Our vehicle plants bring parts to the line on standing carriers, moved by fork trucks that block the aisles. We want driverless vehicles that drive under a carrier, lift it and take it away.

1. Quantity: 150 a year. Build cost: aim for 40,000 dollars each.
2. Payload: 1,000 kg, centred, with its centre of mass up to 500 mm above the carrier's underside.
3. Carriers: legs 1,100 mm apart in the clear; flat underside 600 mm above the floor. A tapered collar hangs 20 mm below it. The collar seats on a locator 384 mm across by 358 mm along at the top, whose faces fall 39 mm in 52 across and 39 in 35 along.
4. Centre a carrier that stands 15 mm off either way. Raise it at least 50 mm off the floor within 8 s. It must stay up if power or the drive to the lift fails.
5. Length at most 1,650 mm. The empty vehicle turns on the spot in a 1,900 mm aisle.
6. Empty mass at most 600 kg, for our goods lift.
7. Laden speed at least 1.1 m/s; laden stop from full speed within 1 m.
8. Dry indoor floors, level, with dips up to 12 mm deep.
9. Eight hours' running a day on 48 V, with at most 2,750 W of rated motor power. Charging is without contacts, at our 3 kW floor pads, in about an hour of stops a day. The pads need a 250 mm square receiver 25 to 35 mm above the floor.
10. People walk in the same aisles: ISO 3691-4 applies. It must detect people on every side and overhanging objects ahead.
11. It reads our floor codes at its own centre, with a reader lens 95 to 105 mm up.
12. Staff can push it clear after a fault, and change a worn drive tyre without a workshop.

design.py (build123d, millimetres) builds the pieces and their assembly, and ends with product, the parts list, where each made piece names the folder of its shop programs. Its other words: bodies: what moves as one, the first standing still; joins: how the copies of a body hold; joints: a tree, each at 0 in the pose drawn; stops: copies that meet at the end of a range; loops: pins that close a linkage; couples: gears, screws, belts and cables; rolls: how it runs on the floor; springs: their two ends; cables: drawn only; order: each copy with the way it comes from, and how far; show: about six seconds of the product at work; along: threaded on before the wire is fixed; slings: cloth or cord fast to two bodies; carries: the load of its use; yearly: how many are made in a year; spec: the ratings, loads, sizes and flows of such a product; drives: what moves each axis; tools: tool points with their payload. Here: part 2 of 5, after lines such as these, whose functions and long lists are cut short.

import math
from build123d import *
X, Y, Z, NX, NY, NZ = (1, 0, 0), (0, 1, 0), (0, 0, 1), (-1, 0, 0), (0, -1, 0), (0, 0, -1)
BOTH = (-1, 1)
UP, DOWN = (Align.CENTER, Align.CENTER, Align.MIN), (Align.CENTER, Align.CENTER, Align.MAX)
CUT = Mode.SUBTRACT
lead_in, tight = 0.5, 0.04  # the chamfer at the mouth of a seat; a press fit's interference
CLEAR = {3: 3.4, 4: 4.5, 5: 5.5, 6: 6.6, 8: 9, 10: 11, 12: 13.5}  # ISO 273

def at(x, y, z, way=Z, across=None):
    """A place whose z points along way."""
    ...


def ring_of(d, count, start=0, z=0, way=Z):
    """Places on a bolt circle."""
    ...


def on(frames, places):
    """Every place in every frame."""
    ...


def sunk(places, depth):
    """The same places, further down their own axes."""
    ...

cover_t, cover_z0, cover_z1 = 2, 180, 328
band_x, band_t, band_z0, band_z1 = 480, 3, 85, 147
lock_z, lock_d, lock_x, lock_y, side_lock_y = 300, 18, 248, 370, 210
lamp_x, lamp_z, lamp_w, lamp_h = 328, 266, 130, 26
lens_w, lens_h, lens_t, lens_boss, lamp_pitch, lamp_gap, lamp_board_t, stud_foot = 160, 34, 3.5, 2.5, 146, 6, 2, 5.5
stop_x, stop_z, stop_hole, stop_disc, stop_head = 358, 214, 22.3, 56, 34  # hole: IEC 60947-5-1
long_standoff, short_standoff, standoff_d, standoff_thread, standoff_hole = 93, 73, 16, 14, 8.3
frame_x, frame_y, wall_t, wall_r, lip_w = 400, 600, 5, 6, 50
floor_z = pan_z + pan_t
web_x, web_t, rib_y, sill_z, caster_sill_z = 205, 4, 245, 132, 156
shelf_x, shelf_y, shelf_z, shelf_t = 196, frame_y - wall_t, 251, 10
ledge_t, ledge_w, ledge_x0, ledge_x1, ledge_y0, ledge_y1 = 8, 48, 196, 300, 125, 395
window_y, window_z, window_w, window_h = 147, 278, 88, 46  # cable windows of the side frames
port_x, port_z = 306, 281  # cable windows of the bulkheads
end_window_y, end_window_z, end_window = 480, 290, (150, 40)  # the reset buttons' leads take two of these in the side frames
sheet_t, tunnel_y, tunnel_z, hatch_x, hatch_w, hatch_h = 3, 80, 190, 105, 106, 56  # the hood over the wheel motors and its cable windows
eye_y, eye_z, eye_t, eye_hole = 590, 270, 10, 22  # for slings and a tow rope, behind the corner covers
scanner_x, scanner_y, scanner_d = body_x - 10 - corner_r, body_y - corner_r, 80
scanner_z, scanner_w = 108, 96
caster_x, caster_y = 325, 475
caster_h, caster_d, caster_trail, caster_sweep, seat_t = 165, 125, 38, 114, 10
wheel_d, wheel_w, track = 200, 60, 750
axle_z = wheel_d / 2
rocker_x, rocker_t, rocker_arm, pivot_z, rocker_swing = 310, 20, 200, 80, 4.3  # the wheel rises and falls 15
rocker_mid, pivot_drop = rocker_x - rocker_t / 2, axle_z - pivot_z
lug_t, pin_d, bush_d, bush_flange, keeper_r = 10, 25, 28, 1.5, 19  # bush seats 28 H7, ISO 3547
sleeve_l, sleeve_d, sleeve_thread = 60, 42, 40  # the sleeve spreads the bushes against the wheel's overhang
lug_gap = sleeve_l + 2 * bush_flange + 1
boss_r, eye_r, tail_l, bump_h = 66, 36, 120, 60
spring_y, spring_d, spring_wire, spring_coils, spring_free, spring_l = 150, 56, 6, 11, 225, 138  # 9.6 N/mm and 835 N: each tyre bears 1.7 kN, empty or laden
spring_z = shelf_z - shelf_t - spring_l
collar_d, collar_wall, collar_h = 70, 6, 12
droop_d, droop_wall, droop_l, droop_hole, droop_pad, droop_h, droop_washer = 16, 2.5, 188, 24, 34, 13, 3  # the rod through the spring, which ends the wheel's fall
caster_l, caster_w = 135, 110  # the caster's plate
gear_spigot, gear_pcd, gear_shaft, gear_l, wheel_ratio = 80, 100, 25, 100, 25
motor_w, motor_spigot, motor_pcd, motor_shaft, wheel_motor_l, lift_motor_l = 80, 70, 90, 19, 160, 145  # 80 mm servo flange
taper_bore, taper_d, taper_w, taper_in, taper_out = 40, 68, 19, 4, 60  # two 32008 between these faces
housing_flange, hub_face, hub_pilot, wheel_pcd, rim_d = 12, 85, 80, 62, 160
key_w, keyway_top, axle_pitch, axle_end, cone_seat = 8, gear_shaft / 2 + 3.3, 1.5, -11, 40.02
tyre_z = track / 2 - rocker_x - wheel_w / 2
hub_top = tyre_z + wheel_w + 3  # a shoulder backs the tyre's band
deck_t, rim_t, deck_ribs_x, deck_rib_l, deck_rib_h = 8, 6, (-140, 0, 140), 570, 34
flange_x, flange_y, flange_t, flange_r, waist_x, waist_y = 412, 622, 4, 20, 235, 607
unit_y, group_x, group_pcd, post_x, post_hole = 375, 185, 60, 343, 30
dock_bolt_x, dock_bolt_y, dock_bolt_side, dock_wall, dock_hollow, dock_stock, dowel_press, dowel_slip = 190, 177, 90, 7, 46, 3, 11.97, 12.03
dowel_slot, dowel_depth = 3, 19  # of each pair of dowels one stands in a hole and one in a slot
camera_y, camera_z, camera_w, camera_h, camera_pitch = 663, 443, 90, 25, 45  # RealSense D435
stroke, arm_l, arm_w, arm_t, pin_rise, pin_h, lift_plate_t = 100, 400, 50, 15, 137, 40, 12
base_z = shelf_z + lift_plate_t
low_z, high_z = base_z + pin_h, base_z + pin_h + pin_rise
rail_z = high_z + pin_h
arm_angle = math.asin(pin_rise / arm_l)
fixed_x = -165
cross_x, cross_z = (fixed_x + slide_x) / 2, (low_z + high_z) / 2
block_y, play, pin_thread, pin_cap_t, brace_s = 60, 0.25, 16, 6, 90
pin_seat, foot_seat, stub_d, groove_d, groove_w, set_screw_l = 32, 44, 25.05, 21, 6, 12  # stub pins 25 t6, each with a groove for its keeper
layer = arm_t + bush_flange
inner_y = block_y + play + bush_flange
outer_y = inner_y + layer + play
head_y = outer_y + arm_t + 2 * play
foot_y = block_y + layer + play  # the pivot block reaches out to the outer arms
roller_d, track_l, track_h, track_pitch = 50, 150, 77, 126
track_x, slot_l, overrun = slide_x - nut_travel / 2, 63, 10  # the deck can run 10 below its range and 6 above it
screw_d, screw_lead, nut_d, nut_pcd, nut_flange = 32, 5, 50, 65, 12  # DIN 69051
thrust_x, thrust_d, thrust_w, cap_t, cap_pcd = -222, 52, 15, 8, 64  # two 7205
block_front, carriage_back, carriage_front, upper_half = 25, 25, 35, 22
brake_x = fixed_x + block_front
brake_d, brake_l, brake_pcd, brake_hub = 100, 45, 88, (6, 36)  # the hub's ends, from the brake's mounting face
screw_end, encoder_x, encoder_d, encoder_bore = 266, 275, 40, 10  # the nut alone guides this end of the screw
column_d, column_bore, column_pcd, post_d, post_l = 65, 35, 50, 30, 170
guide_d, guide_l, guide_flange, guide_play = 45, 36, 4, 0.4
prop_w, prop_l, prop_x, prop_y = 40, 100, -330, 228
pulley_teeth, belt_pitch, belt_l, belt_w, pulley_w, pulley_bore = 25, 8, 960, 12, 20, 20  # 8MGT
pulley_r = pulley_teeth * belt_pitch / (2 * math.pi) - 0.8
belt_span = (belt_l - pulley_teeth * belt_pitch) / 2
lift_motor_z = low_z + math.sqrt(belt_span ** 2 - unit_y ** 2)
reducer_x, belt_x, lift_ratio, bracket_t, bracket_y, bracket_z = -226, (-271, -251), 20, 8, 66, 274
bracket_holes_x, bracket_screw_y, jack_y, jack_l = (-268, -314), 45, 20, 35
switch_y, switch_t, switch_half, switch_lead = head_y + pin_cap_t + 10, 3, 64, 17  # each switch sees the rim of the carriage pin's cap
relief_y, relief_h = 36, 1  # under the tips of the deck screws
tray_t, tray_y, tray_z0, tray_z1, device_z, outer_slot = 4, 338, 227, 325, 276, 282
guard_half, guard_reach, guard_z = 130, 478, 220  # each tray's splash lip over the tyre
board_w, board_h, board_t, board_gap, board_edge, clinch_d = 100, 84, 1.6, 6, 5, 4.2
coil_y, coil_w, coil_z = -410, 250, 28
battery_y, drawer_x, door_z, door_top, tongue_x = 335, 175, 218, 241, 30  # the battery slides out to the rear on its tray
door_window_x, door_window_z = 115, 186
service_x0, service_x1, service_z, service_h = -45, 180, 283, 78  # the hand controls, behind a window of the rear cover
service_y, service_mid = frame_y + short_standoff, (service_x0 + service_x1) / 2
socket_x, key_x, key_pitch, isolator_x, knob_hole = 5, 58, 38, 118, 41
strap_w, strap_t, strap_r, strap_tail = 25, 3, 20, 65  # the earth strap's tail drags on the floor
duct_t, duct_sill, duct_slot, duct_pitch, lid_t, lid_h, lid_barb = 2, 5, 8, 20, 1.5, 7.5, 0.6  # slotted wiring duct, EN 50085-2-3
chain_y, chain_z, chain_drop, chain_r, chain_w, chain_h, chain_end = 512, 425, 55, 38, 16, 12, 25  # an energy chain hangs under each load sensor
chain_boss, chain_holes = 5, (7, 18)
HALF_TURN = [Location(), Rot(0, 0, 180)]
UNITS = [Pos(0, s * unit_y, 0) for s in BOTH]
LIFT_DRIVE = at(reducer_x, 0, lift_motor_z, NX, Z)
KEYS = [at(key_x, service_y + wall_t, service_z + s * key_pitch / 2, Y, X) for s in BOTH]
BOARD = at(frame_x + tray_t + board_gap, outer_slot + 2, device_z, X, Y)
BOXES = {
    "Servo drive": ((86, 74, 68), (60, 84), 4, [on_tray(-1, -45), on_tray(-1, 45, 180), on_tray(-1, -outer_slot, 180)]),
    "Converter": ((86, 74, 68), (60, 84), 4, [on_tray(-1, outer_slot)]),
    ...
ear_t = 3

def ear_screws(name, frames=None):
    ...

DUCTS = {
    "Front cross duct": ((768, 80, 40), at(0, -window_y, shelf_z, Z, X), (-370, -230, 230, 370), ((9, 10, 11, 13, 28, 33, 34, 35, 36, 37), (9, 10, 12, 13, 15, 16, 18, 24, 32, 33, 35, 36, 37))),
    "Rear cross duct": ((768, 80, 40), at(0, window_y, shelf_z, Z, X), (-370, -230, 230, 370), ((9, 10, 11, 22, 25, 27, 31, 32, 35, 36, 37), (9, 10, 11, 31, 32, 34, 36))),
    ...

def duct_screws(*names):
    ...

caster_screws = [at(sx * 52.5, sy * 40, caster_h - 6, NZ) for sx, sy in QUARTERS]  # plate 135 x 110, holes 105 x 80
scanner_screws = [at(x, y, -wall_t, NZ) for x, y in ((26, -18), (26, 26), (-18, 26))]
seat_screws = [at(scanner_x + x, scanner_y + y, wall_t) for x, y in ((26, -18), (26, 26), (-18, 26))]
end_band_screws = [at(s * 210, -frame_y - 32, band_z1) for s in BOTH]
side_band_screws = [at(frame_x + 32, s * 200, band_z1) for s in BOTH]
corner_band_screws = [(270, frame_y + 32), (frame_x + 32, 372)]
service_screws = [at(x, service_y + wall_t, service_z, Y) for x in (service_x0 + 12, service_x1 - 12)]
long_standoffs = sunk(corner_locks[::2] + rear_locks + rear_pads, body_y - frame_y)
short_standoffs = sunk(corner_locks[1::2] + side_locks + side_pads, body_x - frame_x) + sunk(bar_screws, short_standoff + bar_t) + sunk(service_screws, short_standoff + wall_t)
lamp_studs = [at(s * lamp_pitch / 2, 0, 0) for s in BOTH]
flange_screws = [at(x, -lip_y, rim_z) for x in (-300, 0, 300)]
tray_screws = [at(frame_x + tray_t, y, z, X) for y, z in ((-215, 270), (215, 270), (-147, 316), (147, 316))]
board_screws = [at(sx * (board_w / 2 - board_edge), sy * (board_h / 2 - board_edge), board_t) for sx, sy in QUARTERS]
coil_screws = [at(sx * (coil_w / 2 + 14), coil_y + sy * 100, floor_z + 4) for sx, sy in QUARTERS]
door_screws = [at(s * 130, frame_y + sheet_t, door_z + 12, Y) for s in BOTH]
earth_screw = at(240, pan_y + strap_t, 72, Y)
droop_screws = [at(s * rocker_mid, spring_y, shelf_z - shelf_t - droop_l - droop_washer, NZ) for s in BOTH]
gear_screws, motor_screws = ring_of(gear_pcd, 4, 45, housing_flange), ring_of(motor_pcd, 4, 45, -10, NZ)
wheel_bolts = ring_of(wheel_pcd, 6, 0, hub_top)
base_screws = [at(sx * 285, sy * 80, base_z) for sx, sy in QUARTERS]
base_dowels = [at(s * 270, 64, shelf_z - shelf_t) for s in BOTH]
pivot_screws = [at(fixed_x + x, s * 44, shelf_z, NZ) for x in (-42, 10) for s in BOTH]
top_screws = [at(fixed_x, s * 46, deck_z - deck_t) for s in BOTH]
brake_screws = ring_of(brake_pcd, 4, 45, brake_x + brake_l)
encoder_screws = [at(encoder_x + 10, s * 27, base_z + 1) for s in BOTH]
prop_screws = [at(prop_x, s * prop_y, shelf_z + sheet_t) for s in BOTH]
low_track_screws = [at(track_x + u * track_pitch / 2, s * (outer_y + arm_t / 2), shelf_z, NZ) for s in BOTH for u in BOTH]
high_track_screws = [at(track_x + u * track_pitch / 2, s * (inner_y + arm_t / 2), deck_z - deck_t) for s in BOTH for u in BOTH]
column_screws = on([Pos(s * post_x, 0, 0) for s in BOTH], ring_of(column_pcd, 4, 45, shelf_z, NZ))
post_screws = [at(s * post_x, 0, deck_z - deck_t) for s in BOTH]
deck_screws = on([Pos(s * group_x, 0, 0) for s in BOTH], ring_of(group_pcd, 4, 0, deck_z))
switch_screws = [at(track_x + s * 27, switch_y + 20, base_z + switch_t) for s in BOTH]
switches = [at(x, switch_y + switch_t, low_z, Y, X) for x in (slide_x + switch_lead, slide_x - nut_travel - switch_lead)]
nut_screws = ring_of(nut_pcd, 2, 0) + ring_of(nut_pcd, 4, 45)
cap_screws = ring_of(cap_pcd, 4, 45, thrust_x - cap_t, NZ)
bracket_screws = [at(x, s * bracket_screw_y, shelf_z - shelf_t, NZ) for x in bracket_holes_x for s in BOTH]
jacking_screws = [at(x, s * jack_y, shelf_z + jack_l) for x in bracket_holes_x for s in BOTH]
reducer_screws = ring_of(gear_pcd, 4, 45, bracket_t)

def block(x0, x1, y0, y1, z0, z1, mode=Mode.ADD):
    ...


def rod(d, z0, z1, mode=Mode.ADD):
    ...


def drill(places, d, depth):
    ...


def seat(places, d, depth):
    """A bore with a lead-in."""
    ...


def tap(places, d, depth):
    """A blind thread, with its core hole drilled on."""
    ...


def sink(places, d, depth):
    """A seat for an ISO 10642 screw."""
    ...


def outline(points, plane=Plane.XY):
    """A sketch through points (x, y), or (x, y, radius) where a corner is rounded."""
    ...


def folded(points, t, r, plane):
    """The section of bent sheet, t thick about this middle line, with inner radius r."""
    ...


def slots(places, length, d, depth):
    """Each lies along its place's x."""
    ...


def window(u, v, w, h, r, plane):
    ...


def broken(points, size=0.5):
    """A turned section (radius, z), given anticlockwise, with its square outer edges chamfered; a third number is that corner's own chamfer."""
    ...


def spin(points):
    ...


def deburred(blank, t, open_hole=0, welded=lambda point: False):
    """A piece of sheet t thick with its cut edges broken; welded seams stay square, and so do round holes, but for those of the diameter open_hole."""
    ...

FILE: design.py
def web(side, box, duct):
    with BuildPart() as plate:
        y, z, face = frame_y - wall_t, shelf_z - shelf_t, Plane.YZ.offset(side * web_x)
        extrude(outline([(-y, floor_z), (-74, floor_z), (-74, 170, 30), (74, 170, 30), (74, floor_z), (y, floor_z), (y, z), (-y, z)], face), side * web_t)
        drill(ear_screws(box), 5, ear_t + web_t)
        drill(duct_screws(duct), 5, duct_t + web_t)
    return plate.part


def make_left_web():
    return web(-1, "Contactor", "Left duct")


def make_right_web():
    return web(1, "Charger", "Right duct")


def make_side_frame():
    with BuildPart() as frame:
        face, arch = Plane.YZ.offset(frame_x), wheel_d / 2 + 12
        half = [(arch, sill_z), (rib_y - 6, sill_z, 10), (rib_y - 6, floor_z), (352, floor_z), (352, sill_z, 10), (ledge_y1 + 5, sill_z), (ledge_y1 + 5, caster_sill_z, 10),
                (frame_y - 25, caster_sill_z), (frame_y - 25, 200, 10), (frame_y, 200), (frame_y, cover_z1)]
        crown = [(-arch, 224, 88), (arch, 224, 88)]
        extrude(outline(crown + half + [(-p[0], *p[1:]) for p in half[::-1]], face), -wall_t)
        for s in BOTH:
            extrude(window(s * window_y, window_z, window_w, window_h, 12, face), -wall_t, mode=CUT)
            extrude(window(s * end_window_y, end_window_z, *end_window, 12, face), -wall_t, mode=CUT)
        drill([place for place in short_standoffs if place.position.X > frame_x - 1], standoff_hole, wall_t)
        drill(tray_screws, 5, tray_t + wall_t)
        drill(on(HALF_TURN[1:], ear_screws("Servo drive") + ear_screws("Converter")), CLEAR[5], ear_t + tray_t + wall_t)  # room for the tips of the trays' screws
    return frame.part


def bulkhead(s):
    """The front (-1) or rear (1) wall with its lip; gives the plane of its outer face."""
    y, z, face = s * (frame_y - wall_t / 2), cover_z1 - wall_t / 2, Plane((0, s * frame_y, 0), x_dir=X, z_dir=NY)
    extrude(folded([(y, floor_z), (y, z), (s * (frame_y - lip_w), z)], wall_t, wall_r, Plane.YZ), frame_x - wall_t, both=True)
    for u in BOTH:
        extrude(outline([(u * 345, scanner_z - wall_t), (u * frame_x, scanner_z - wall_t), (u * frame_x, 205), (u * 345, 205, 10)], face), s * wall_t, mode=CUT)
        extrude(window(u * port_x, port_z, window_w, window_h, 12, face), s * wall_t, mode=CUT)
    drill([place for place in long_standoffs + short_standoffs if s * place.position.Y > frame_y - 1], standoff_hole, wall_t)
    drill(on([HALF_TURN[s > 0]], flange_screws), 5, flange_t + wall_t)
    drill(duct_screws("Rear duct" if s > 0 else "Front duct"), 5, duct_t + wall_t)
    return face


def make_bulkhead():
    with BuildPart() as wall:
        face = bulkhead(-1)
        extrude(window(0, BOXES["Busbar"][3][0].position.Z, 164, 56, 8, face), -wall_t, mode=CUT)
        drill(ear_screws("Busbar"), 5, ear_t + wall_t)
    return wall.part


service_window = (service_x1 - service_x0 - 60, window_h)


def make_rear_bulkhead():
    with BuildPart() as wall:
        face, fuse = bulkhead(1), BOXES["Fuse"][3][0].position
        extrude(window(0, 0, 2 * drawer_x + 6, 2 * door_z, 5, face), wall_t, mode=CUT)
        extrude(window(service_mid, service_z, *service_window, 12, face), wall_t, mode=CUT)
        extrude(window(fuse.X, fuse.Z, 100, 30, 8, face), wall_t, mode=CUT)
        drill(ear_screws("Fuse") + ear_screws("Loudspeaker"), 5, ear_t + wall_t)
        drill(door_screws, 6, sheet_t + wall_t)
    return wall.part


def make_service_plate():
    with BuildPart() as plate:
        extrude(window(service_mid, service_z, service_x1 - service_x0, service_h, 5, Plane.XZ.offset(-service_y)), -wall_t)
        drill(service_screws, CLEAR[8], wall_t)
        drill(KEYS, stop_hole, wall_t)
        drill([at(x, service_y + wall_t, service_z, Y) for x in (socket_x, isolator_x)], knob_hole, wall_t)
        drill(ear_screws("Isolator") + ear_screws("Service socket"), 4, ear_t + wall_t)
    return plate.part


def make_lifting_eye():
    with BuildPart() as eye:
        extrude(outline([(0, -36), (60, -24, 20), (60, 24, 20), (0, 36)]), eye_t / 2, both=True)
        drill([at(36, 0, eye_t / 2)], eye_hole, eye_t)
    return eye.part


def make_cross_rib():
    with BuildPart() as rib:
        block(web_x + web_t, frame_x - wall_t, 0, wall_t, floor_z, shelf_z - shelf_t)
        for x in (233, 367):
            extrude(window(x, 140, 28, 130, 13, Plane.XZ), -wall_t, mode=CUT)
        extrude(window(rocker_mid, 140, 44, 130, 13, Plane.XZ), -wall_t, mode=CUT)
    return rib.part


def make_shelf():
    """One piece for both sides, with the holes of both."""
    with BuildPart() as shelf:
        block(shelf_x, frame_x - wall_t, -shelf_y, shelf_y, 0, shelf_t)
        for s in BOTH:
            extrude(window(302, s * unit_y, 130, 100, 15, Plane.XY), shelf_t, mode=CUT)
        boxes = [p for name in ("Safety controller", "Network switch", "Brake module", "Junction box") for p in ear_screws(name)]
        ducts = [p for p in duct_screws("Front cross duct", "Rear cross duct") if p.position.X > 0]
        for d, places in ((10, on(UNITS, base_screws[1::2]) + bracket_screws + droop_screws[1:]), (dowel_press, on(UNITS, base_dowels[1:])), (8, [Pos(rocker_mid, 0, 0)] + prop_screws), (5, boxes + ducts)):
            drill([at(abs(p.position.X), p.position.Y, shelf_t) for p in places], d, shelf_t)
    return shelf.part


def make_caster_seat():
    with BuildPart() as plate:
        block(web_x + web_t, frame_x - wall_t, caster_y - 68, caster_y + 68, 0, seat_t)
        drill(on([Pos(caster_x, caster_y, -caster_h)], caster_screws), 10, 6 + seat_t)
    return plate.part


def make_rocker_lug():
    """Drawn about the pivot; it hangs from the shelf against the cross rib."""
    with BuildPart() as lug:
        back, top = rocker_arm - rib_y, shelf_z - shelf_t - pivot_z
        extrude(outline([(back, -30), (30, -30, 28), (50, top), (back + 12, top), (back, top - 12)]), lug_t)
        drill([at(0, 0, lug_t)], pin_d, lug_t)
        drill([at(0, keeper_r, lug_t)], 6, lug_t)
    return lug.part


def make_end_ledge():
    with BuildPart() as ledge:
        extrude(outline([(ledge_x0, frame_y), (ledge_x0, frame_y + ledge_w, 8), (ledge_x1, frame_y + ledge_w, 8), (ledge_x1, frame_y)]), ledge_t)
        x, y = corner_band_screws[0]
        drill([at(u, y, ledge_t) for u in (end_band_screws[1].position.X, x)], 8, ledge_t)
    return ledge.part


def make_side_ledge():
    with BuildPart() as ledge:
        extrude(outline([(frame_x, ledge_y0), (frame_x + ledge_w, ledge_y0, 8), (frame_x + ledge_w, ledge_y1, 8), (frame_x, ledge_y1)]), ledge_t)
        drill(on([Pos(0, 0, ledge_t - band_z1)], side_band_screws[1:]) + [at(*corner_band_screws[1], ledge_t)], 8, ledge_t)
    return ledge.part


def make_scanner_seat():
    with BuildPart() as plate:
        half = scanner_w / 2
        extrude(outline([(350, frame_y - 20, 5), (scanner_x + half, frame_y - 20, 5), (scanner_x + half, scanner_y + half, 30), (350, scanner_y + half, 5)]), wall_t)
        drill(seat_screws, CLEAR[5], wall_t)
    return plate.part


def tray(side, boxes):
    with BuildPart() as plate:
        face, turn = Plane.YZ.offset(frame_x), HALF_TURN[side < 0]
        extrude(window(0, (tray_z0 + tray_z1) / 2, 2 * tray_y, tray_z1 - tray_z0, 5, face), tray_t)
        x = frame_x + tray_t / 2
        extrude(folded([(x, device_z), (x, guard_z), (guard_reach, guard_z)], tray_t, tray_t, Plane.XZ), guard_half, both=True)
        for s in BOTH:
            extrude(window(s * window_y, window_z, window_w + 8, window_h + 8, 16, face), tray_t, mode=CUT)
            extrude(window(s * (side_lock_y - 12), lock_z, 50, standoff_d + 10, 12, face), tray_t, mode=CUT)  # round the standoff and its weld
        drill(tray_screws, CLEAR[5], tray_t)
        for name in boxes:
            drill(on([turn], ear_screws(name)), 4, ear_t + tray_t)
        if side > 0:
            drill(on([BOARD], board_screws), clinch_d, board_t + board_gap + tray_t)
    return plate.part


def make_power_tray():
    return tray(-1, ["Servo drive", "Converter"])


def make_control_tray():
    return tray(1, ["Computer", "Radio"])


def make_interface_board():
    with BuildPart() as board:
        extrude(window(0, 0, board_w, board_h, 2, Plane.XY), board_t)
        drill(board_screws, 3.2, board_t)
    return board.part


def make_lamp_board():
    with BuildPart() as board:
        extrude(window(0, 0, lens_w, lamp_h, 2, Plane.XY), lamp_board_t)
        drill(sunk(lamp_studs, -lamp_board_t), 3.2, lamp_board_t)
    return board.part


# ---- Sprung rockers
sole = spring_z - seat_t - axle_z
rocker_holes = sunk(gear_screws, housing_flange) + [Pos(60 - rocker_arm, -15, 0)]  # the last holds it down on the mill


def rocker_blank():
    """A trailing arm: the drive wheel behind the pivot, and the spring on a tail behind the wheel."""
    with BuildPart() as rocker:
        with BuildSketch():
            Circle(boss_r)
            with Locations((-rocker_arm, -pivot_drop)):
                Circle(eye_r)
            add(outline([(-rocker_arm, -pivot_drop - 28), (0, -48), (tail_l, sole - 24, 8), (tail_l, sole), (0, sole), (0, 40), (-rocker_arm, 28 - pivot_drop)]))
        extrude(amount=-rocker_t)
        seat([Location()], gear_spigot, rocker_t)
        seat([at(-rocker_arm, -pivot_drop, 0)], sleeve_d, rocker_t)
        drill(rocker_holes, CLEAR[10], rocker_t)
    return rocker.part


def make_rocker():
    return deburred(rocker_blank(), rocker_t)


def make_spring_seat():
    """Welded on the rocker's tail; drawn about the spring's axis."""
    with BuildPart() as plate:
        r, neck = collar_d / 2 + 5, boss_r + 6 - spring_y
        half = [(rocker_t, neck, 5), (r, -25, 30), (r, r, r - 2)]
        extrude(outline(half + [(-x, y, edge) for x, y, edge in half[::-1]]), -seat_t)
        drill([Location()], droop_hole, seat_t)
    return plate.part


def make_spring_collar():
    return make_ring(collar_d - 2 * collar_wall, collar_d, 0, collar_h)


def make_wheel_spring():
    return make_ring(spring_d - 2 * spring_wire, spring_d, 0, spring_l)


def make_droop_tube():
    return make_ring(droop_d - 2 * droop_wall, droop_d, 0, droop_l)


seat_in, seat_out, cup_r = taper_in + taper_w, taper_out - taper_w, (taper_d - tight) / 2
housing_section = broken([(cup_r, -6), (gear_spigot / 2 - 0.02, -6), (gear_spigot / 2 - 0.02, 0), (65, 0), (65, housing_flange), (41, housing_flange), (41, taper_out + 9),
                          (cup_r, taper_out + 9), (cup_r, seat_out), (30, seat_out, 0), (30, seat_in, 0), (cup_r, seat_in)], 0.8)
axle_section = broken([(gear_shaft / 2, axle_end), (taper_bore / 2, axle_end, 1.2), (taper_bore / 2, taper_in + 1, 0), (cone_seat / 2, taper_in + 2, 0), (cone_seat / 2, taper_out), (25, taper_out, 1),
                       (25, taper_out + 11), (hub_pilot / 2 - 0.02, taper_out + 11), (hub_pilot / 2 - 0.02, hub_face), (gear_shaft / 2, hub_face)])
hub_section = broken([(0, hub_face), (hub_pilot / 2, hub_face), (hub_pilot / 2, hub_face - 3), (rim_d / 2 - 9, hub_face - 3), (rim_d / 2 - 9, tyre_z), (rim_d / 2 + tight, tyre_z, 1),
                      (rim_d / 2 + tight, tyre_z + wheel_w), (rim_d / 2 + 3, tyre_z + wheel_w), (rim_d / 2 + 3, hub_top), (0, hub_top)])
sleeve_step = 3 - rocker_t / 2
sleeve_section = broken([(bush_d / 2, -sleeve_l / 2), (sleeve_thread / 2, -sleeve_l / 2, 1.2), (sleeve_thread / 2, sleeve_step), (sleeve_d / 2 - 0.02, sleeve_step), (sleeve_d / 2 - 0.02, rocker_t / 2),
                         (28, rocker_t / 2), (28, sleeve_l / 2), (bush_d / 2, sleeve_l / 2)])
pin_section = broken([(0, -lug_gap - 2 * lug_t), (pin_d / 2 - 0.02, -lug_gap - 2 * lug_t, 1), (pin_d / 2 - 0.02, 0), (26, 0), (26, 5), (0, 5)])


def make_bearing_housing():
    with BuildPart() as housing:
        spin(housing_section)
        drill(gear_screws, CLEAR[10], housing_flange)
    return housing.part


def make_axle():
    """M40 x 1.5 on its inner end; bore and keyway to DIN 6885."""
    with BuildPart() as axle:
        spin(axle_section)
        block(0, keyway_top, -key_w / 2, key_w / 2, axle_end, hub_face, CUT)
        drill(sunk(wheel_bolts, hub_top - hub_face), 8, hub_face - taper_out - 11)
    return axle.part


def make_wheel_hub():
    with BuildPart() as hub:
        spin(hub_section)
        drill(wheel_bolts, CLEAR[8], hub_top - hub_face)
    return hub.part


def make_pivot_sleeve():
    """M40 x 1.5 for the nut that clamps it in the rocker."""
    with BuildPart() as sleeve:
        spin(sleeve_section)
    return sleeve.part


def make_rocker_pin():
    with BuildPart() as pin:
        spin(pin_section)
        drill([at(keeper_r, 0, 5)], CLEAR[6], 5)
    return pin.part


# ---- Lift
def make_lift_base():
    with BuildPart() as base:
        tab = switch_y + 32
        extrude(outline([(-380, -40, 10), (-305, -100, 10), (305, -100, 10), (380, -40, 10), (380, 40, 10), (305, 100, 10), (track_x + switch_half, 100, 6), (track_x + switch_half, tab, 6),
                         (track_x - switch_half, tab, 6), (track_x - switch_half, 100, 6), (-305, 100, 10), (-380, 40, 10)], Plane.XY.offset(shelf_z)), lift_plate_t)
        half = [(100, 75, 20), (brake_x + 12, 75, 20), (brake_x + 12, 34, 5), (brake_x - 1, 34, 5)]
        extrude(outline(half + [(x, -y, r) for x, y, r in half[::-1]], Plane.XY.offset(shelf_z)), lift_plate_t, mode=CUT)
        extrude(window(track_x, 0, 130, 110, 20, Plane.XY.offset(shelf_z)), lift_plate_t, mode=CUT)
        drill(base_screws, CLEAR[10], lift_plate_t)
        hole, slot = sunk(base_dowels, -shelf_t - lift_plate_t)
        drill([hole], dowel_slip, lift_plate_t)
        slots([slot], dowel_slot, 12.1, lift_plate_t)
        drill([at(s * post_x, 0, base_z) for s in BOTH], post_d + 3, lift_plate_t)
        sink(pivot_screws, 10, lift_plate_t)
        sink(low_track_screws, 8, lift_plate_t)
        sink(column_screws, 6, lift_plate_t)
        drill(switch_screws, 5, switch_t + lift_plate_t)
        drill(encoder_screws, 4, 1 + lift_plate_t)
    return base.part


def make_upper_rail():
    with BuildPart() as rail:
        half = [(375, 32, 15), (300, 32, 10), (265, 84, 10), (100, 84, 10), (70, 32, 10)]
        half += [(-110, 32, 10), (-135, 64, 10), (-235, 64, 10), (-260, 32, 10), (-375, 32, 15)]
        extrude(outline(half + [(x, -y, r) for x, y, r in half[::-1]], Plane.XY.offset(rail_z)), lift_plate_t)
        drill(deck_screws, 10, deck_t + lift_plate_t)
        drill(post_screws, CLEAR[10], lift_plate_t)
        sink(top_screws, 10, lift_plate_t)
        sink(high_track_screws, 8, lift_plate_t)
    return rail.part


def make_scissor_arm():
    with BuildPart() as arm:
        with BuildSketch():
            SlotCenterToCenter(arm_l, arm_w)
        extrude(amount=arm_t)
        seat([at(k * arm_l / 2, 0, 0, NZ) for k in (-1, 0, 1)], bush_d, arm_t)
        drill([at(-brace_s, 0, arm_t)], CLEAR[10], arm_t)
    return arm.part


pin_vent = 10


def keepers(half, depth, face):
    """Over the middle of both pins' seats, on the block's face at this x."""
    return [at(face, s * (half - depth / 2), 0, (math.copysign(1, face), 0, 0)) for s in BOTH]


foot_keepers, carriage_keepers, head_keepers = keepers(foot_y, foot_seat, block_front), keepers(block_y, pin_seat, -carriage_back), keepers(block_y, pin_seat, -upper_half)


def pin_seats(half, depth, set_screws):
    """Both sides take a pressed stub pin in a 25 H7 seat, and a set screw whose dog stands in the pin's groove."""
    ends = [at(0, s * half, 0, (0, s, 0)) for s in BOTH]
    seat(ends, pin_d, depth)
    drill(ends, pin_vent, half)
    drill(set_screws, 8, abs(set_screws[0].position.X))


def make_pivot_block():
    """The fixed pivot of the outer arms, which also takes the screw's pull and carries its brake."""
    with BuildPart() as pivot:
        back = thrust_x - fixed_x
        block(back, block_front, -foot_y, foot_y, -pin_h, pin_h)
        seat([at(back, 0, 0, NX)], thrust_d, 2 * thrust_w)
        drill([at(back, 0, 0, NX)], screw_d + 6, block_front - back)
        pin_seats(foot_y, foot_seat, foot_keepers)
        tap(on([at(cap_t - fixed_x, 0, 0, X, Y)], cap_screws), 6, 14)
        tap(on([at(-fixed_x - brake_l, 0, 0, X, Y)], brake_screws), 5, 12)
        tap(on([Pos(-fixed_x, 0, lift_plate_t - low_z)], pivot_screws), 10, 16)
    return pivot.part


def make_carriage():
    with BuildPart() as carriage:
        block(-carriage_back, carriage_front, -block_y, block_y, -35, 35)
        seat([at(carriage_front, 0, 0, X)], nut_d, carriage_back + carriage_front)
        pin_seats(block_y, pin_seat, carriage_keepers)
        tap(on([at(carriage_front, 0, 0, X, Y)], nut_screws), 8, 16)
    return carriage.part


def make_upper_block():
    with BuildPart() as upper:
        block(-upper_half, upper_half, -block_y, block_y, -20, pin_h)
        block(-upper_half, upper_half, -relief_y, relief_y, pin_h - relief_h, pin_h, CUT)
        pin_seats(block_y, pin_seat, head_keepers)
        tap(on([Pos(-fixed_x, 0, -lift_plate_t - high_z)], top_screws), 10, 16)
    return upper.part


def track_blank(stock=0):
    with BuildPart() as blank:
        extrude(outline([(-track_l / 2, -pin_h - stock), (track_l / 2, -pin_h - stock), (track_l / 2, track_h - pin_h, 15), (-track_l / 2, track_h - pin_h, 15)]), arm_t / 2, both=True)
        with BuildSketch():
            SlotCenterToCenter(slot_l, roller_d + 0.1 - 2 * stock)
        extrude(amount=arm_t, both=True, mode=CUT)
    return blank.part


def make_track():
    blank = track_blank()
    with BuildPart() as slotted:
        add(blank)
        tap([at(s * track_pitch / 2, -pin_h, 0, NY) for s in BOTH], 8, 16)
    return slotted.part


journal_r, journal_l = pin_d / 2 - 0.015, head_y - block_y
tie_section = broken([(0, -head_y), (journal_r, -head_y, 1), (journal_r, -block_y), (20, -block_y), (20, block_y), (journal_r, block_y), (journal_r, head_y, 1), (0, head_y)])
spacer_section = broken([(pin_d / 2 + 0.1, 0), (17.5, 0), (17.5, layer), (pin_d / 2 + 0.1, layer)])
roller_section = broken([(bush_d / 2, 0), (roller_d / 2, 0), (roller_d / 2, arm_t), (bush_d / 2, arm_t)])
cap_section = broken([(22, 0), (38, 0), (38, cap_t), (22, cap_t)])
sleeve_x = thrust_x + 2 * thrust_w
screw_sleeve_l = brake_x + brake_hub[0] - sleeve_x
screw_sleeve_section = broken([(12.55, 0), (16.5, 0), (16.5, screw_sleeve_l), (12.55, screw_sleeve_l)])
column_h, guide_r = rail_z - overrun - guide_flange - base_z, (post_d + guide_play) / 2
column_section = broken([(column_bore / 2, 0), (column_d / 2, 0), (column_d / 2, column_h), (guide_d / 2, column_h), (guide_d / 2, column_h - guide_l - 1), (column_bore / 2, column_h - guide_l - 1, 0)], 0.8)
guide_section = broken([(guide_r, -guide_l), (guide_d / 2 + tight, -guide_l, 1), (guide_d / 2 + tight, 0), (30, 0), (30, guide_flange), (guide_r, guide_flange, 1)])
post_thread, brace_thread, tommy_hole = 22, 19, 6
post_section = broken([(0, -post_l), (post_d / 2, -post_l, 1.5), (post_d / 2, 0), (0, 0)])


def brace_section(half):
    return broken([(0, -half), (12, -half), (12, half), (0, half)])


def make_tie_bar():
    with BuildPart() as tie:
        spin(tie_section)
        tap([at(0, 0, s * head_y, (0, 0, s)) for s in BOTH], 8, pin_thread)
    return tie.part


def stub_section(half, depth, stock=0):
    """From the face of a block of this half width; stock is left on it for grinding."""
    r, journal, length = stub_d / 2 + stock, journal_r + stock, head_y - half
    return broken([(0, -depth), (r, -depth, 1), (r, -1, 0), (journal, 0, 0), (journal, length, 1), (0, length)])


def stub_pin(half, depth):
    with BuildPart() as pin:
        spin(stub_section(half, depth))
        low, high = ((s * groove_w - depth) / 2 for s in BOTH)
        revolve(outline([(groove_d / 2, low), (pin_d, low), (pin_d, high), (groove_d / 2, high)], Plane.XZ), Axis.Z, mode=CUT)
        tap([Pos(0, 0, head_y - half)], 8, pin_thread)
    return pin.part


def make_stub_pin():
    return stub_pin(block_y, pin_seat)


def make_foot_pin():
    return stub_pin(foot_y, foot_seat)


def make_pin_cap():
    with BuildPart() as cap:
        rod(36, 0, pin_cap_t)
        sink([Pos(0, 0, pin_cap_t)], 8, pin_cap_t)
    return cap.part


def make_screw_sleeve():
    with BuildPart() as sleeve:
        spin(screw_sleeve_section)
    return sleeve.part


def make_guide_bush():
    """Its flange is the deck's lower end stop."""
    with BuildPart() as bush:
        spin(guide_section)
    return bush.part


def make_service_prop():
    """Stands round a guide post, between its bush and the raised deck, while the lift is worked on."""
    with BuildPart() as prop:
        block(-prop_l / 2, prop_l / 2, -prop_w / 2, prop_w / 2, 0, prop_w)
        block(-prop_l / 2, prop_l / 2, sheet_t - prop_w / 2, prop_w / 2 - sheet_t, sheet_t, prop_w, CUT)
        drill([Pos(0, 0, sheet_t)], CLEAR[8], sheet_t)
    return prop.part


def brace(half):
    with BuildPart() as bar:
        spin(brace_section(half))
        tap([at(0, 0, s * half, (0, 0, s)) for s in BOTH], 10, brace_thread)
        drill([at(12, 0, 0, X)], tommy_hole, 24)  # a rod through it holds the brace while it is screwed on
    return bar.part


def make_inner_brace():
    return brace(inner_y)


def make_outer_brace():
    return brace(outer_y)


def make_pin_spacer():
    with BuildPart() as spacer:
        spin(spacer_section)
    return spacer.part


def make_roller():
    with BuildPart() as roller:
        spin(roller_section)
    return roller.part


def make_bearing_cap():
    with BuildPart() as cap:
        spin(cap_section)
        drill(ring_of(cap_pcd, 4, 45, cap_t), CLEAR[6], cap_t)
    return cap.part


def make_guide_column():
    with BuildPart() as column:
        spin(column_section)
        tap(ring_of(column_pcd, 4, 45, 0, NZ), 6, 16)
    return column.part


def make_guide_post():
    with BuildPart() as post:
        spin(post_section)
        tap([Location()], 10, post_thread)
    return post.part


def make_motor_bracket():
    """Four jacking screws, turned from above, raise it to tension both belts, and the slots even them out. Then two nuts on each stud clamp its foot between them."""
    with BuildPart() as bracket:
        x, z = reducer_x - bracket_t / 2, bracket_z + bracket_t / 2
        extrude(folded([(-332, z), (x, z), (x, lift_motor_z + 60)], bracket_t, 10, Plane.XZ), bracket_y, both=True)
        slots([at(p.position.X, p.position.Y, bracket_z + bracket_t, Z, Y) for p in bracket_screws], 8, CLEAR[10], bracket_t)
        drill(jacking_screws, 10, jack_l)
        drill(sunk([LIFT_DRIVE], -bracket_t), gear_spigot + 0.2, bracket_t)
        drill(on([LIFT_DRIVE], reducer_screws), CLEAR[10], bracket_t)
    return bracket.part

def make_switch_bracket():
    with BuildPart() as bracket:
        y, z = switch_y + switch_t / 2, base_z + switch_t / 2
        extrude(folded([(switch_y + 30, z), (y, z), (y, low_z + 16)], switch_t, switch_t, Plane.YZ.offset(track_x)), switch_half, both=True)
        drill(switch_screws, CLEAR[5], switch_t)
        slots(switches, 8, 12.4, switch_t)
    return bracket.part


# ---- Bought parts, drawn simply to their catalogue sizes
def hexagon(af, z0, z1, mode=Mode.ADD):
    with BuildSketch(Plane.XY.offset(z0)) as sketch:
        RegularPolygon(af / 2, 6, major_radius=False)
    extrude(sketch.sketch, z1 - z0, mode=mode)


def make_screw(standard, d, length):
    key = {3: 2, 4: 2.5, 5: 3, 6: 4, 8: 5, 10: 6, 12: 8}[d]
    tip = [(0, -length), (0.4 * d, -length), (d / 2, 0.1 * d - length)]
    with BuildPart() as screw:
        if standard == "ISO4762":
            r, top = {5: 8.5, 6: 10, 8: 13, 10: 16, 12: 18}[d] / 2, d
            spin(tip + [(d / 2, 0), (r, 0), (r, 0.9 * d), (0.9 * r, d), (0, d)])
        elif standard == "ISO7380":
            r, top = {3: 5.7, 4: 7.6, 5: 9.5, 6: 10.5, 8: 14, 10: 17.5}[d] / 2, 0.55 * d
            spin(tip + [(d / 2, 0), (r, 0), (r, 0.15 * top), (0.78 * r, 0.72 * top, 0.8 * d), (0.45 * r, top), (0, top)])
        elif standard == "ISO4017":
            spin(tip + [(d / 2, 0), (0, 0)])
            hexagon(1.6 * d, 0, 0.64 * d)
        elif standard == "ISO10642":
            top = 0
            spin(tip + [(d / 2, -0.62 * d), (1.12 * d, 0), (0, 0)])
        else:
            top, key = 0, d / 2
            spin(tip + [(d / 2, 0), (0, 0)])
        if standard != "ISO4017":
            hexagon(key, top, top - 0.35 * d, CUT)
    return screw.part


def make_nut(d, af, h):
    with BuildPart() as nut:
        hexagon(af, 0, h)
        rod(d, 0, h, CUT)
    return nut.part


def make_round(*points):
    with BuildPart() as part:
        spin(list(points))
    return part.part


def make_ring(bore, d, z0, z1):
    return make_round((bore / 2, z0), (d / 2, z0), (d / 2, z1), (bore / 2, z1))


def make_race(bore, d, z0, z1):
    return make_round(*broken([(bore / 2, z0), (d / 2, z0), (d / 2, z1), (bore / 2, z1)], 0.6))


def make_bush(length):
    """A flanged plain bush, 25 x 28; it comes oversize for its H7 seat."""
    r, outer = pin_d / 2 + 0.01, (bush_d + tight) / 2
    return make_round((r, -bush_flange), (17.5, -bush_flange), (17.5, 0), (outer, 0), (outer, length - 0.5), (outer - 0.3, length), (r, length))


def make_locknut(d, outer, h):
    """GUK type, with a nylon ring in its collar; it bears on z = 0."""
    with BuildPart() as nut:
        spin([(d / 2, -h), (outer / 2 - 3, -h), (outer / 2 - 3, 4 - h), (outer / 2, 4 - h), (outer / 2, -1), (outer / 2 - 3, 0), (d / 2, 0)])
        with PolarLocations(outer / 2, 4):
            Box(4, 5, h, align=DOWN, mode=CUT)
    return nut.part


def make_dowel():
    return make_round((0, 0), (4.8, 0), (6, 1.2), (6, 22.8), (4.8, 24), (0, 24))


def make_small_grommet(d, t):
    return make_round((2.5, -t - 2), (d / 2, -t - 2), (d / 2 + 0.8, -t), (d / 2, -t), (d / 2, 0), (d / 2 + 1.5, 0), (d / 2 + 1.5, 1.5), (2.5, 1.5))


def make_stop_nut(d, af, h, collar):
    """With a nylon insert."""
    with BuildPart() as nut:
        hexagon(af, 0, h)
        rod(0.9 * af, h, collar)
        rod(d, 0, collar, CUT)
    return nut.part


def make_buffer(d, h, stud, length):
    return make_round((0, -length), (stud / 2, -length), (stud / 2, 0), (d / 2, 0), (d / 2, h, d / 10), (0, h))


def key_shape(w, length, x0, x1, z, mode):
    with BuildSketch(Plane.YZ.offset(x0)) as sketch:
        with Locations((0, z)):
            SlotOverall(length, w, rotation=90)
    extrude(sketch.sketch, x1 - x0, mode=mode)


def make_key(w, h, length):
    with BuildPart() as key:
        key_shape(w, length, 0, h, 0, Mode.ADD)
    return key.part


motor_sockets = {name: (x, motor_w / 2 + 20, z) for name, x, z in (("power", 0, -62), ("encoder", -13, -122), ("brake", 0, -88), ("speed", 13, -122))}


def make_motor(length, sockets):
    """Flange, stator, brake and encoder cap."""
    with BuildPart() as motor:
        extrude(window(0, 0, motor_w, motor_w, 5, Plane.XY), -length)
        for p in motor_screws:
            x, y = p.position.X, p.position.Y
            block(x * 0.8, x * 1.4, y * 0.8, y * 1.4, -length, -10, CUT)
        for z in (25 - length, 62 - length):
            block(-50, 50, -50, 50, z, z + 1, CUT)
            rod(motor_w - 4, z, z + 1)
        rod(motor_spigot - 0.04, 0, 3)
        for name in sockets:
            with Locations(at(*motor_sockets[name], Y)):
                Cylinder(11 if name == "power" else 7.5, 22, align=DOWN)
        rod(motor_shaft + 0.1, 8 - length, 3, CUT)
        rod(45, 68 - length, -16, CUT)
        rod(59, 40 - length, 47 - length, CUT)
        rod(35, 12 - length, 16 - length, CUT)
        drill(motor_screws, CLEAR[6], 10)
    return motor.part


def make_rotor(length):
    """Shaft, magnets, brake disc and encoder disc."""
    with BuildPart() as rotor:
        rod(motor_shaft, 9 - length, 30)
        rod(44, 68.5 - length, -16.5)
        rod(58, 40.2 - length, 46.8 - length)
        rod(34, 13 - length, 15 - length)
    return rotor.part


def make_gearbox():
    with BuildPart() as case:
        rod(115, -70, 0)
        extrude(window(0, 0, motor_w, motor_w, 5, Plane.XY.offset(-70)), 70 - gear_l)
        rod(gear_spigot - 0.04, 0, 4)
        rod(gear_shaft + 0.1, -10, 4, CUT)
        rod(59, -65, -10, CUT)
        rod(35, -gear_l, -65, CUT)
        rod(motor_spigot, -gear_l, 4 - gear_l, CUT)
        drill(ring_of(gear_pcd, 4, 45), 10, 17)
        drill(ring_of(motor_pcd, 4, 45, -gear_l, NZ), 6, 14)
    return case.part


gear_key = Pos(gear_shaft / 2 - 4, 0, 32)


def make_gear_output():
    with BuildPart() as output:
        spin(broken([(0, -64.5), (29, -64.5), (29, -10.2), (gear_shaft / 2, -10.2), (gear_shaft / 2, 55), (0, 55)]))
        key_shape(key_w - 0.02, 40, gear_key.position.X, gear_shaft, gear_key.position.Z, CUT)
    return output.part


def make_gear_input():
    return make_round((0, -69), (motor_shaft / 2, -69), (motor_shaft / 2, 5 - gear_l), (17, 5 - gear_l), (17, -65), (0, -65))


def make_tyre():
    with BuildPart() as tyre:
        spin([(rim_d / 2 + 4, tyre_z), (wheel_d / 2, tyre_z, 4), (wheel_d / 2, tyre_z + wheel_w, 4), (rim_d / 2 + 4, tyre_z + wheel_w)])
    return tyre.part


def make_tyre_band():  # drawn stretched on the hub; free, its bore is 0.3 smaller
    return make_race(rim_d, rim_d + 8, tyre_z, tyre_z + wheel_w)


def make_caster_plate():
    with BuildPart() as plate:
        extrude(window(0, 0, caster_l, caster_w, 10, Plane.XY.offset(caster_h)), -6)
        spin([(0, 132), (18, 132), (18, 137), (12, 137), (12, 147), (46, 147), (46, caster_h - 6), (0, caster_h - 6)])
        drill(caster_screws, CLEAR[10], 6)
    return plate.part


def make_caster_fork():
    with BuildPart() as fork:
        rod(88, 130, 146.95)
        z = caster_d / 2
        extrude(outline([(-36, 131), (caster_trail - 28, z - 22, 16), (caster_trail + 26, z - 22, 18), (42, 131)], Plane.YZ), 11, both=True)
        rod(24.1, 131.5, 147, CUT)
        rod(37, 131.5, 137.05, CUT)
        drill([at(11, caster_trail, z, X)], 20.1, 22)
    return fork.part


def make_caster_wheel():
    r = caster_d / 2
    half = [(0, 48), (24, 48), (24, 44), (r - 16, 44), (r - 16, 50), (r, 50, 3), (r, 11.5, 3), (10, 11.5)]
    return make_round(*[(p[0], -p[1], *p[2:]) for p in half], *half[::-1])


screw_tail, screw_neck = min(belt_x) - pulley_w / 2 - 2, thrust_x - 14
pulley_key, brake_key = Pos(pulley_bore / 2 - 3.5, 0, sum(belt_x) / 2), Pos(12.5 - 4, 0, brake_x + sum(brake_hub) / 2)


def make_ball_screw():
    with BuildPart() as screw:
        shoulder, r = brake_x + brake_hub[1], screw_d / 2
        spin(broken([(0, screw_tail), (pulley_bore / 2, screw_tail), (pulley_bore / 2, screw_neck), (12.5, screw_neck), (12.5, shoulder), (r, shoulder), (r, screw_end),
                     (encoder_bore / 2, screw_end), (encoder_bore / 2, screw_end + 30), (0, screw_end + 30)]))
        key_shape(5.98, 40, pulley_key.position.X, pulley_bore, pulley_key.position.Z, CUT)
        key_shape(key_w - 0.02, 25, brake_key.position.X, screw_d, brake_key.position.Z, CUT)
    return screw.part


brake_socket, encoder_socket = (0, -brake_d / 2 - 8, brake_x + 28), (0, encoder_d / 2 + 8, encoder_x + 14)


def make_screw_brake():
    with BuildPart() as brake:
        rod(brake_d, brake_x, brake_x + brake_l)
        rod(42, brake_x, brake_x + brake_l, CUT)
        rod(77, brake_x + 6.8, brake_x + 13.2, CUT)
        drill(brake_screws, CLEAR[5], brake_l)
        with Locations(at(*brake_socket, NY)):
            Cylinder(5, 10, align=DOWN)
    return brake.part


def make_brake_disc():
    with BuildPart() as disc:
        z0, z1 = (brake_x + z for z in brake_hub)
        rod(40, z0, z1)
        rod(76, brake_x + 7, brake_x + 13)
        rod(25, z0, z1, CUT)
        block(0, keyway_top, -key_w / 2, key_w / 2, z0, z1, CUT)
    return disc.part


def make_screw_encoder():
    """A hollow-shaft encoder on its spring-steel tether."""
    with BuildPart() as encoder:
        rod(encoder_d, encoder_x, encoder_x + 25)
        block(-12, 12, -pin_h, 0, encoder_x, encoder_x + 1)
        block(-33, 33, -pin_h, 1 - pin_h, encoder_x, encoder_x + 17)
        rod(18.1, encoder_x, encoder_x + 23.5, CUT)
        drill(on([at(0, 0, low_z, X, Y).inverse()], encoder_screws), CLEAR[4], 1)
        with Locations(at(*encoder_socket, Y)):
            Cylinder(6, 10, align=DOWN)
    return encoder.part


encoder_set_screw = at(0, 9, screw_end + 5, Y)


def make_encoder_hub():
    with BuildPart() as hub:
        rod(18, screw_end + 1, encoder_x + 23)
        rod(encoder_bore, screw_end + 1, encoder_x + 23, CUT)
        drill([encoder_set_screw], 3, 9)
    return hub.part


def make_ball_nut():
    with BuildPart() as nut:
        rod(80, 0, nut_flange)
        block(-40, 40, -31, 31, 0, nut_flange, Mode.INTERSECT)
        rod(nut_d - 0.04, -40, 0)
        rod(screw_d + 0.06, -40, nut_flange, CUT)
        drill(sunk(nut_screws, -nut_flange), CLEAR[8], nut_flange)
    return nut.part


def make_pulley(bore, key, keyway, flanges):
    with BuildPart() as pulley:
        half = pulley_w / 2
        rod(2 * pulley_r, -half, half)
        with PolarLocations(pulley_r - 0.8, pulley_teeth):
            Cylinder(2.6, pulley_w, mode=CUT)
        for s in flanges:
            rod(70, s * half, s * (half - 2))
        rod(bore, -half, half, CUT)
        block(0, bore / 2 + keyway, -key / 2, key / 2, -half, half, CUT)
        drill([at(0, 32, 0, Y)], 5, 24)
    return pulley.part


def make_belt():
    with BuildPart() as belt:
        with BuildSketch():
            SlotCenterToCenter(belt_span, 2 * pulley_r + 4.6)
            SlotCenterToCenter(belt_span, 2 * pulley_r, mode=CUT)
        extrude(amount=belt_w / 2, both=True)
    return belt.part


def make_scanner():
    with BuildPart() as scanner:
        half, r = scanner_w / 2, scanner_d / 2
        extrude(outline([(-half, -half, 12), (half, -half, 6), (half, half, half - 1), (-half, half, 6)]), 34)
        spin([(0, 34), (r, 34), (r, 44), (r - 3, 44), (r, 72), (r, 80, 4), (0, 80)])
        drill(sunk(scanner_screws, wall_t), 5, 13)
    return scanner.part


scanner_sockets = {"supply": (-12, 0, 14), "network": (12, 0, 14)}


def make_scanner_plug():
    """The scanner's system plug, which fits either of its inner faces."""
    with BuildPart() as plug_body:
        extrude(window(0, 0, 46, 24, 4, Plane.XY), 6)
        with Locations(*scanner_sockets.values()):
            Cylinder(6, 8, align=DOWN)
    return plug_body.part


camera_eyes = ((-31, 10), (-12, 13), (16, 10), (31, 9))


def make_camera():
    with BuildPart() as camera:
        with BuildSketch():
            SlotOverall(camera_w, camera_h)
        extrude(amount=-camera_h)
        with BuildSketch():
            SlotOverall(camera_w - 6, camera_h - 6)
        extrude(amount=-2, mode=CUT)
        drill([at(s * camera_pitch / 2, 0, -camera_h, NZ) for s in BOTH], 3, 4)
    return camera.part


def make_camera_face():
    with BuildPart() as face:
        with BuildSketch(Plane.XY.offset(-2)):
            SlotOverall(camera_w - 6, camera_h - 6)
        extrude(amount=1.8)
        for x, d in camera_eyes:
            drill([at(x, 0, 0)], d, 2)
    return face.part


def make_contact_block(t):
    """Behind a panel t thick."""
    with BuildPart() as contacts:
        rod(30, -t - 12, -t)
        extrude(window(0, 0, 40, 30, 3, Plane.XY.offset(-t - 12)), -32)
        rod(22, -t - 14, -t, CUT)
    return contacts.part


def make_key_switch():
    with BuildPart() as switch:
        spin([(0, -16), (11, -16), (11, 0), (14.5, 0), (14.5, 9), (9, 11), (9, 16), (0, 16)])
        block(-4, 4, -1, 1, 10, 16, CUT)
    return switch.part


def make_trim(w, h, t):
    with BuildPart() as trim:
        extrude(window(0, 0, w, h, 12, Plane.XY), -t)
        for z in (0, -t - 2):
            extrude(window(0, 0, w + 6, h + 6, 15, Plane.XY.offset(z)), 2)
        extrude(window(0, 0, w - 4, h - 4, 10, Plane.XY.offset(2)), -t - 4, mode=CUT)
    return trim.part


def make_coil():
    with BuildPart() as coil:
        extrude(window(0, coil_y, coil_w, coil_w, 12, Plane.XY.offset(coil_z)), floor_z - coil_z)
        extrude(window(0, coil_y, coil_w + 48, coil_w + 14, 12, Plane.XY.offset(floor_z)), 4)
        drill(coil_screws, CLEAR[4], 4)
        with Locations(coil_socket):
            Cylinder(9, 12, align=DOWN)
    return coil.part


def make_earth_strap():
    """It hangs from its screw and lies on the floor, trailing to the rear."""
    with BuildPart() as strap:
        x, y, z = earth_screw.position
        extrude(folded([(y - strap_t / 2, z + 12), (y - strap_t / 2, strap_t / 2), (y + strap_tail, strap_t / 2)], strap_t, strap_r, Plane.YZ.offset(x)), strap_w / 2, both=True)
        drill([earth_screw], CLEAR[4], strap_t)
    return strap.part


def make_dog_screw():
    """ISO 4028, M8, short dog; it stands on its tip."""
    with BuildPart() as screw:
        spin([(0, 0), (2.75, 0), (2.75, 2.25), (4, 3.5), (4, set_screw_l), (0, set_screw_l)])
        hexagon(4, set_screw_l - 4, set_screw_l, CUT)
    return screw.part


def make_duct(name):
    """It lies along x; the lid snaps over a bead on the fingers."""
    (length, w, h), _, holes, broken_out = DUCTS[name]
    side, bead, neck = w / 2, w / 2 - lid_t, w / 2 - lid_t - lid_barb
    half = [(side, 0), (side, h - lid_h - 0.5), (neck, h - lid_h - 0.5), (neck, h - 3 * lid_t), (bead, h - 3 * lid_t), (bead, h - 2 * lid_t), (neck, h - lid_t),
            (neck - lid_t, h - lid_t), (neck - lid_t, h - lid_h - 2), (side - duct_t, h - lid_h - 2), (side - duct_t, duct_t)]
    count = length // duct_pitch
    with BuildPart() as duct:
        extrude(outline(half + [(-u, v) for u, v in half[::-1]], Plane.YZ), length / 2, both=True)
        with Locations((0, 0, duct_sill)), GridLocations(duct_pitch, 0, count - 1, 1):
            Box(duct_slot, w, h, align=UP, mode=CUT)
        fingers = [((k - (count - 1) / 2) * duct_pitch, s * side, duct_sill) for s, numbers in zip(BOTH, broken_out) for k in numbers]
        if fingers:
            with Locations(*fingers):
                Box(duct_pitch + duct_slot, 10, h, align=UP, mode=CUT)
        drill([Pos(u, 0, duct_t) for u in (0, *holes)], CLEAR[5] + 1, duct_t)
    return duct.part


def make_duct_lid(name):
    length, w, h = DUCTS[name][0]
    side, bead, neck = w / 2, w / 2 - lid_t, w / 2 - lid_t - lid_barb
    half = [(side, h), (side, h - lid_h), (bead, h - lid_h), (neck, h - 4 * lid_t), (neck, h - 3 * lid_t), (bead, h - 3 * lid_t), (bead, h - lid_t)]
    with BuildPart() as lid:
        extrude(outline(half + [(-u, v) for u, v in half[::-1]], Plane.YZ), length / 2, both=True)
    return lid.part


chain_inserts = [at(chain_h / 2 + chain_boss, 0, -z, X) for z in chain_holes]


def make_chain_end():
    """An end link with two threaded inserts; a cable tie grips the lead in it. The links between the two ends are drawn with the cables."""
    with BuildPart() as link:
        block(-chain_h / 2, chain_h / 2 + chain_boss, -chain_w / 2, chain_w / 2, -chain_end, 0)
        extrude(window(0, 0, chain_h - 4, chain_w - 6, 1, Plane.XY), -chain_end, mode=CUT)
        drill(chain_inserts, 4, 6)
    return link.part


def make_antenna():
    with BuildPart() as antenna:
        extrude(window(0, 0, 50, 40, 4, Plane.XY), -4)
    return antenna.part


def top_rows(name, count, names):
    """M12 sockets in two rows on a box's lid, 24 apart."""
    height = BOXES[name][0][2]
    return {socket: ((24 * (k // 2 - (count - 1) / 2), 13 * BOTH[k % 2], height), Z, M12) for k, socket in enumerate(names)}


# Keyed sockets on the bought boxes: place, direction and diameter
coil_socket, socket_l, M8, M12, POWER = (60, -470, floor_z + 16), 8, 8, 12, 16
SOCKETS = {
    "Servo drive": {name: ((43, v, h), X, d) for name, v, h, d in (("motor", 0, 12, POWER), ("encoder", 24, 12, M12), ("supply", 0, 35, POWER), ("safe off", 24, 35, M12), ("bus in", 0, 58, M12), ("bus out", 24, 58, M12))},
    "Converter": {name: ((43, v, h), X, M12) for name, v, h in (("supply", 0, 12), ("key", -24, 35), ("network", 0, 35), ("board", 0, 58))},
    "Computer": {name: ((s * 88, v, h), (s, 0, 0), M12) for name, s, v, h in (("network", -1, -12, 42), ("camera", -1, 12, 18), ("drives", -1, -12, 18), ("board", 1, -12, 42), ("battery", 1, 12, 18))},
    "Radio": {name: ((43, v, h), X, d) for name, v, h, d in (("network", 0, 14, M12), ("left", -22, 14, M8), ("right", -22, 36, M8))},
    "Safety controller": top_rows("Safety controller", 8, ("limit 1", "limit 2", "front screw", "front trunk", "coil 1", "coil 2", "lift drive", "left drive",
                                                           "right speed", "left speed", "brakes", "right drive", "rear screw", "rear trunk", "board", "network")),
    "Network switch": top_rows("Network switch", 5, ("code camera", "scanner 3", "supply", "scanner 4", "scanner 1", "scanner 2", "safety", "radio", "computer")),
    "Brake module": top_rows("Brake module", 4, ("supply", "key", "safety", "rear screw", "left wheel", "front screw", "right wheel")),
    "Junction box": top_rows("Junction box", 7, ("left stop", "left lamp", "left scanner", "reset", "right stop", "right lamp", "right scanner", "sounder", "limit 1", "limit 2", "load", "key", "safety", "board")),
    "Battery": {name: ((u, 220, door_window_z + 10 - floor_z - sheet_t), Y, d) for name, u, d in (("plus", -130, POWER), ("minus", -100, POWER), ("bus", door_window_x, M12))},
    "Charger": {name: ((u, v, 70), Z, d) for name, u, v, d in (("minus", -85, 25, POWER), ("plus", -55, 25, POWER), ("coil", 20, 0, POWER), ("bus in", 85, 25, M12), ("bus out", 60, 25, M12))},
    "Contactor": {"in": ((-16, 0, 65), Z, POWER), "out": ((16, 0, 65), Z, POWER), "coil": ((0, 28, 35), Y, M8)},
    "Busbar": {name: ((28 * (k % 6) - 70, 17 - 34 * (k // 6), 0), NZ, POWER) for k, name in enumerate(("converter", "brakes", "lift drive", "left drive", "right drive", "spare",
                                                                                                         "to contactors", "from contactors", "plus", "minus", "charger plus", "charger minus"))},
    "Fuse": {"battery plus": ((15, 0, 45), Z, POWER), "battery minus": ((-15, 0, 45), Z, POWER)} | {name: ((u, 0, 0), NZ, POWER) for name, u in (("minus", 39), ("plus", 13), ("socket plus", -13), ("socket minus", -39))},
    "Isolator": {"in": ((-14, 0, 34), Z, POWER), "out": ((14, 0, 34), Z, POWER)},
    "Service socket": {"minus": ((-6, 0, 34), Z, POWER), "plus": ((14, 0, 34), Z, POWER)},
    "Code camera": {"network": ((0, 0, 0), NZ, M12)},
    "Loudspeaker": {"signal": ((0, -22, 25), NY, M8)},
}


def make_box(name, fins=0):
    """A bought unit with two mounting ears."""
    (length, width, height), (_, pitch), screw, _ = BOXES[name]
    with BuildPart() as unit:
        extrude(window(0, 0, length, width, 27 if name == "Contactor" else 4, Plane.XY), height)
        extrude(window(0, 0, length, 2 * pitch - width, 4, Plane.XY), ear_t)
        drill(ear_screws(name, [Location()]), CLEAR[screw], ear_t)
        if fins:
            with Locations((0, 0, height)), GridLocations(0, width / (fins + 1), 1, fins):
                Box(length - 20, 3.5, 5, align=DOWN, mode=CUT)
        if name in ("Isolator", "Service socket"):  # the handle with its padlock eye, or the screw cap
            rod(knob_hole - 1, -wall_t - (3 if name == "Isolator" else 14), 0)
        if name == "Isolator":
            block(-18, 18, -5, 5, -wall_t - 20, 0)
            drill([at(10, 5, -wall_t - 11, Y)], 7, 10)
        if name == "Code camera":
            rod(36, height, height + 4)
        if name == "Loudspeaker":
            rod(36, height - 6, height, CUT)
        for point, way, d in SOCKETS[name].values():
            with Locations(at(*point, way) * Pos(0, 0, -2)):
                Cylinder(d / 2, socket_l + 2, align=UP)
    return unit.part


# ---- Where every copy stands
def arm_places(y, slope, s_along=0):
    """On both sides of a unit, at a point along an arm that rises (1) or falls (-1) toward +x; z points outward."""
    along = Vector(math.cos(arm_angle), 0, slope * math.sin(arm_angle))
    return [at(cross_x + s_along * along.X, s * y, cross_z + s_along * along.Z, (0, s, 0), along) for s in BOTH]
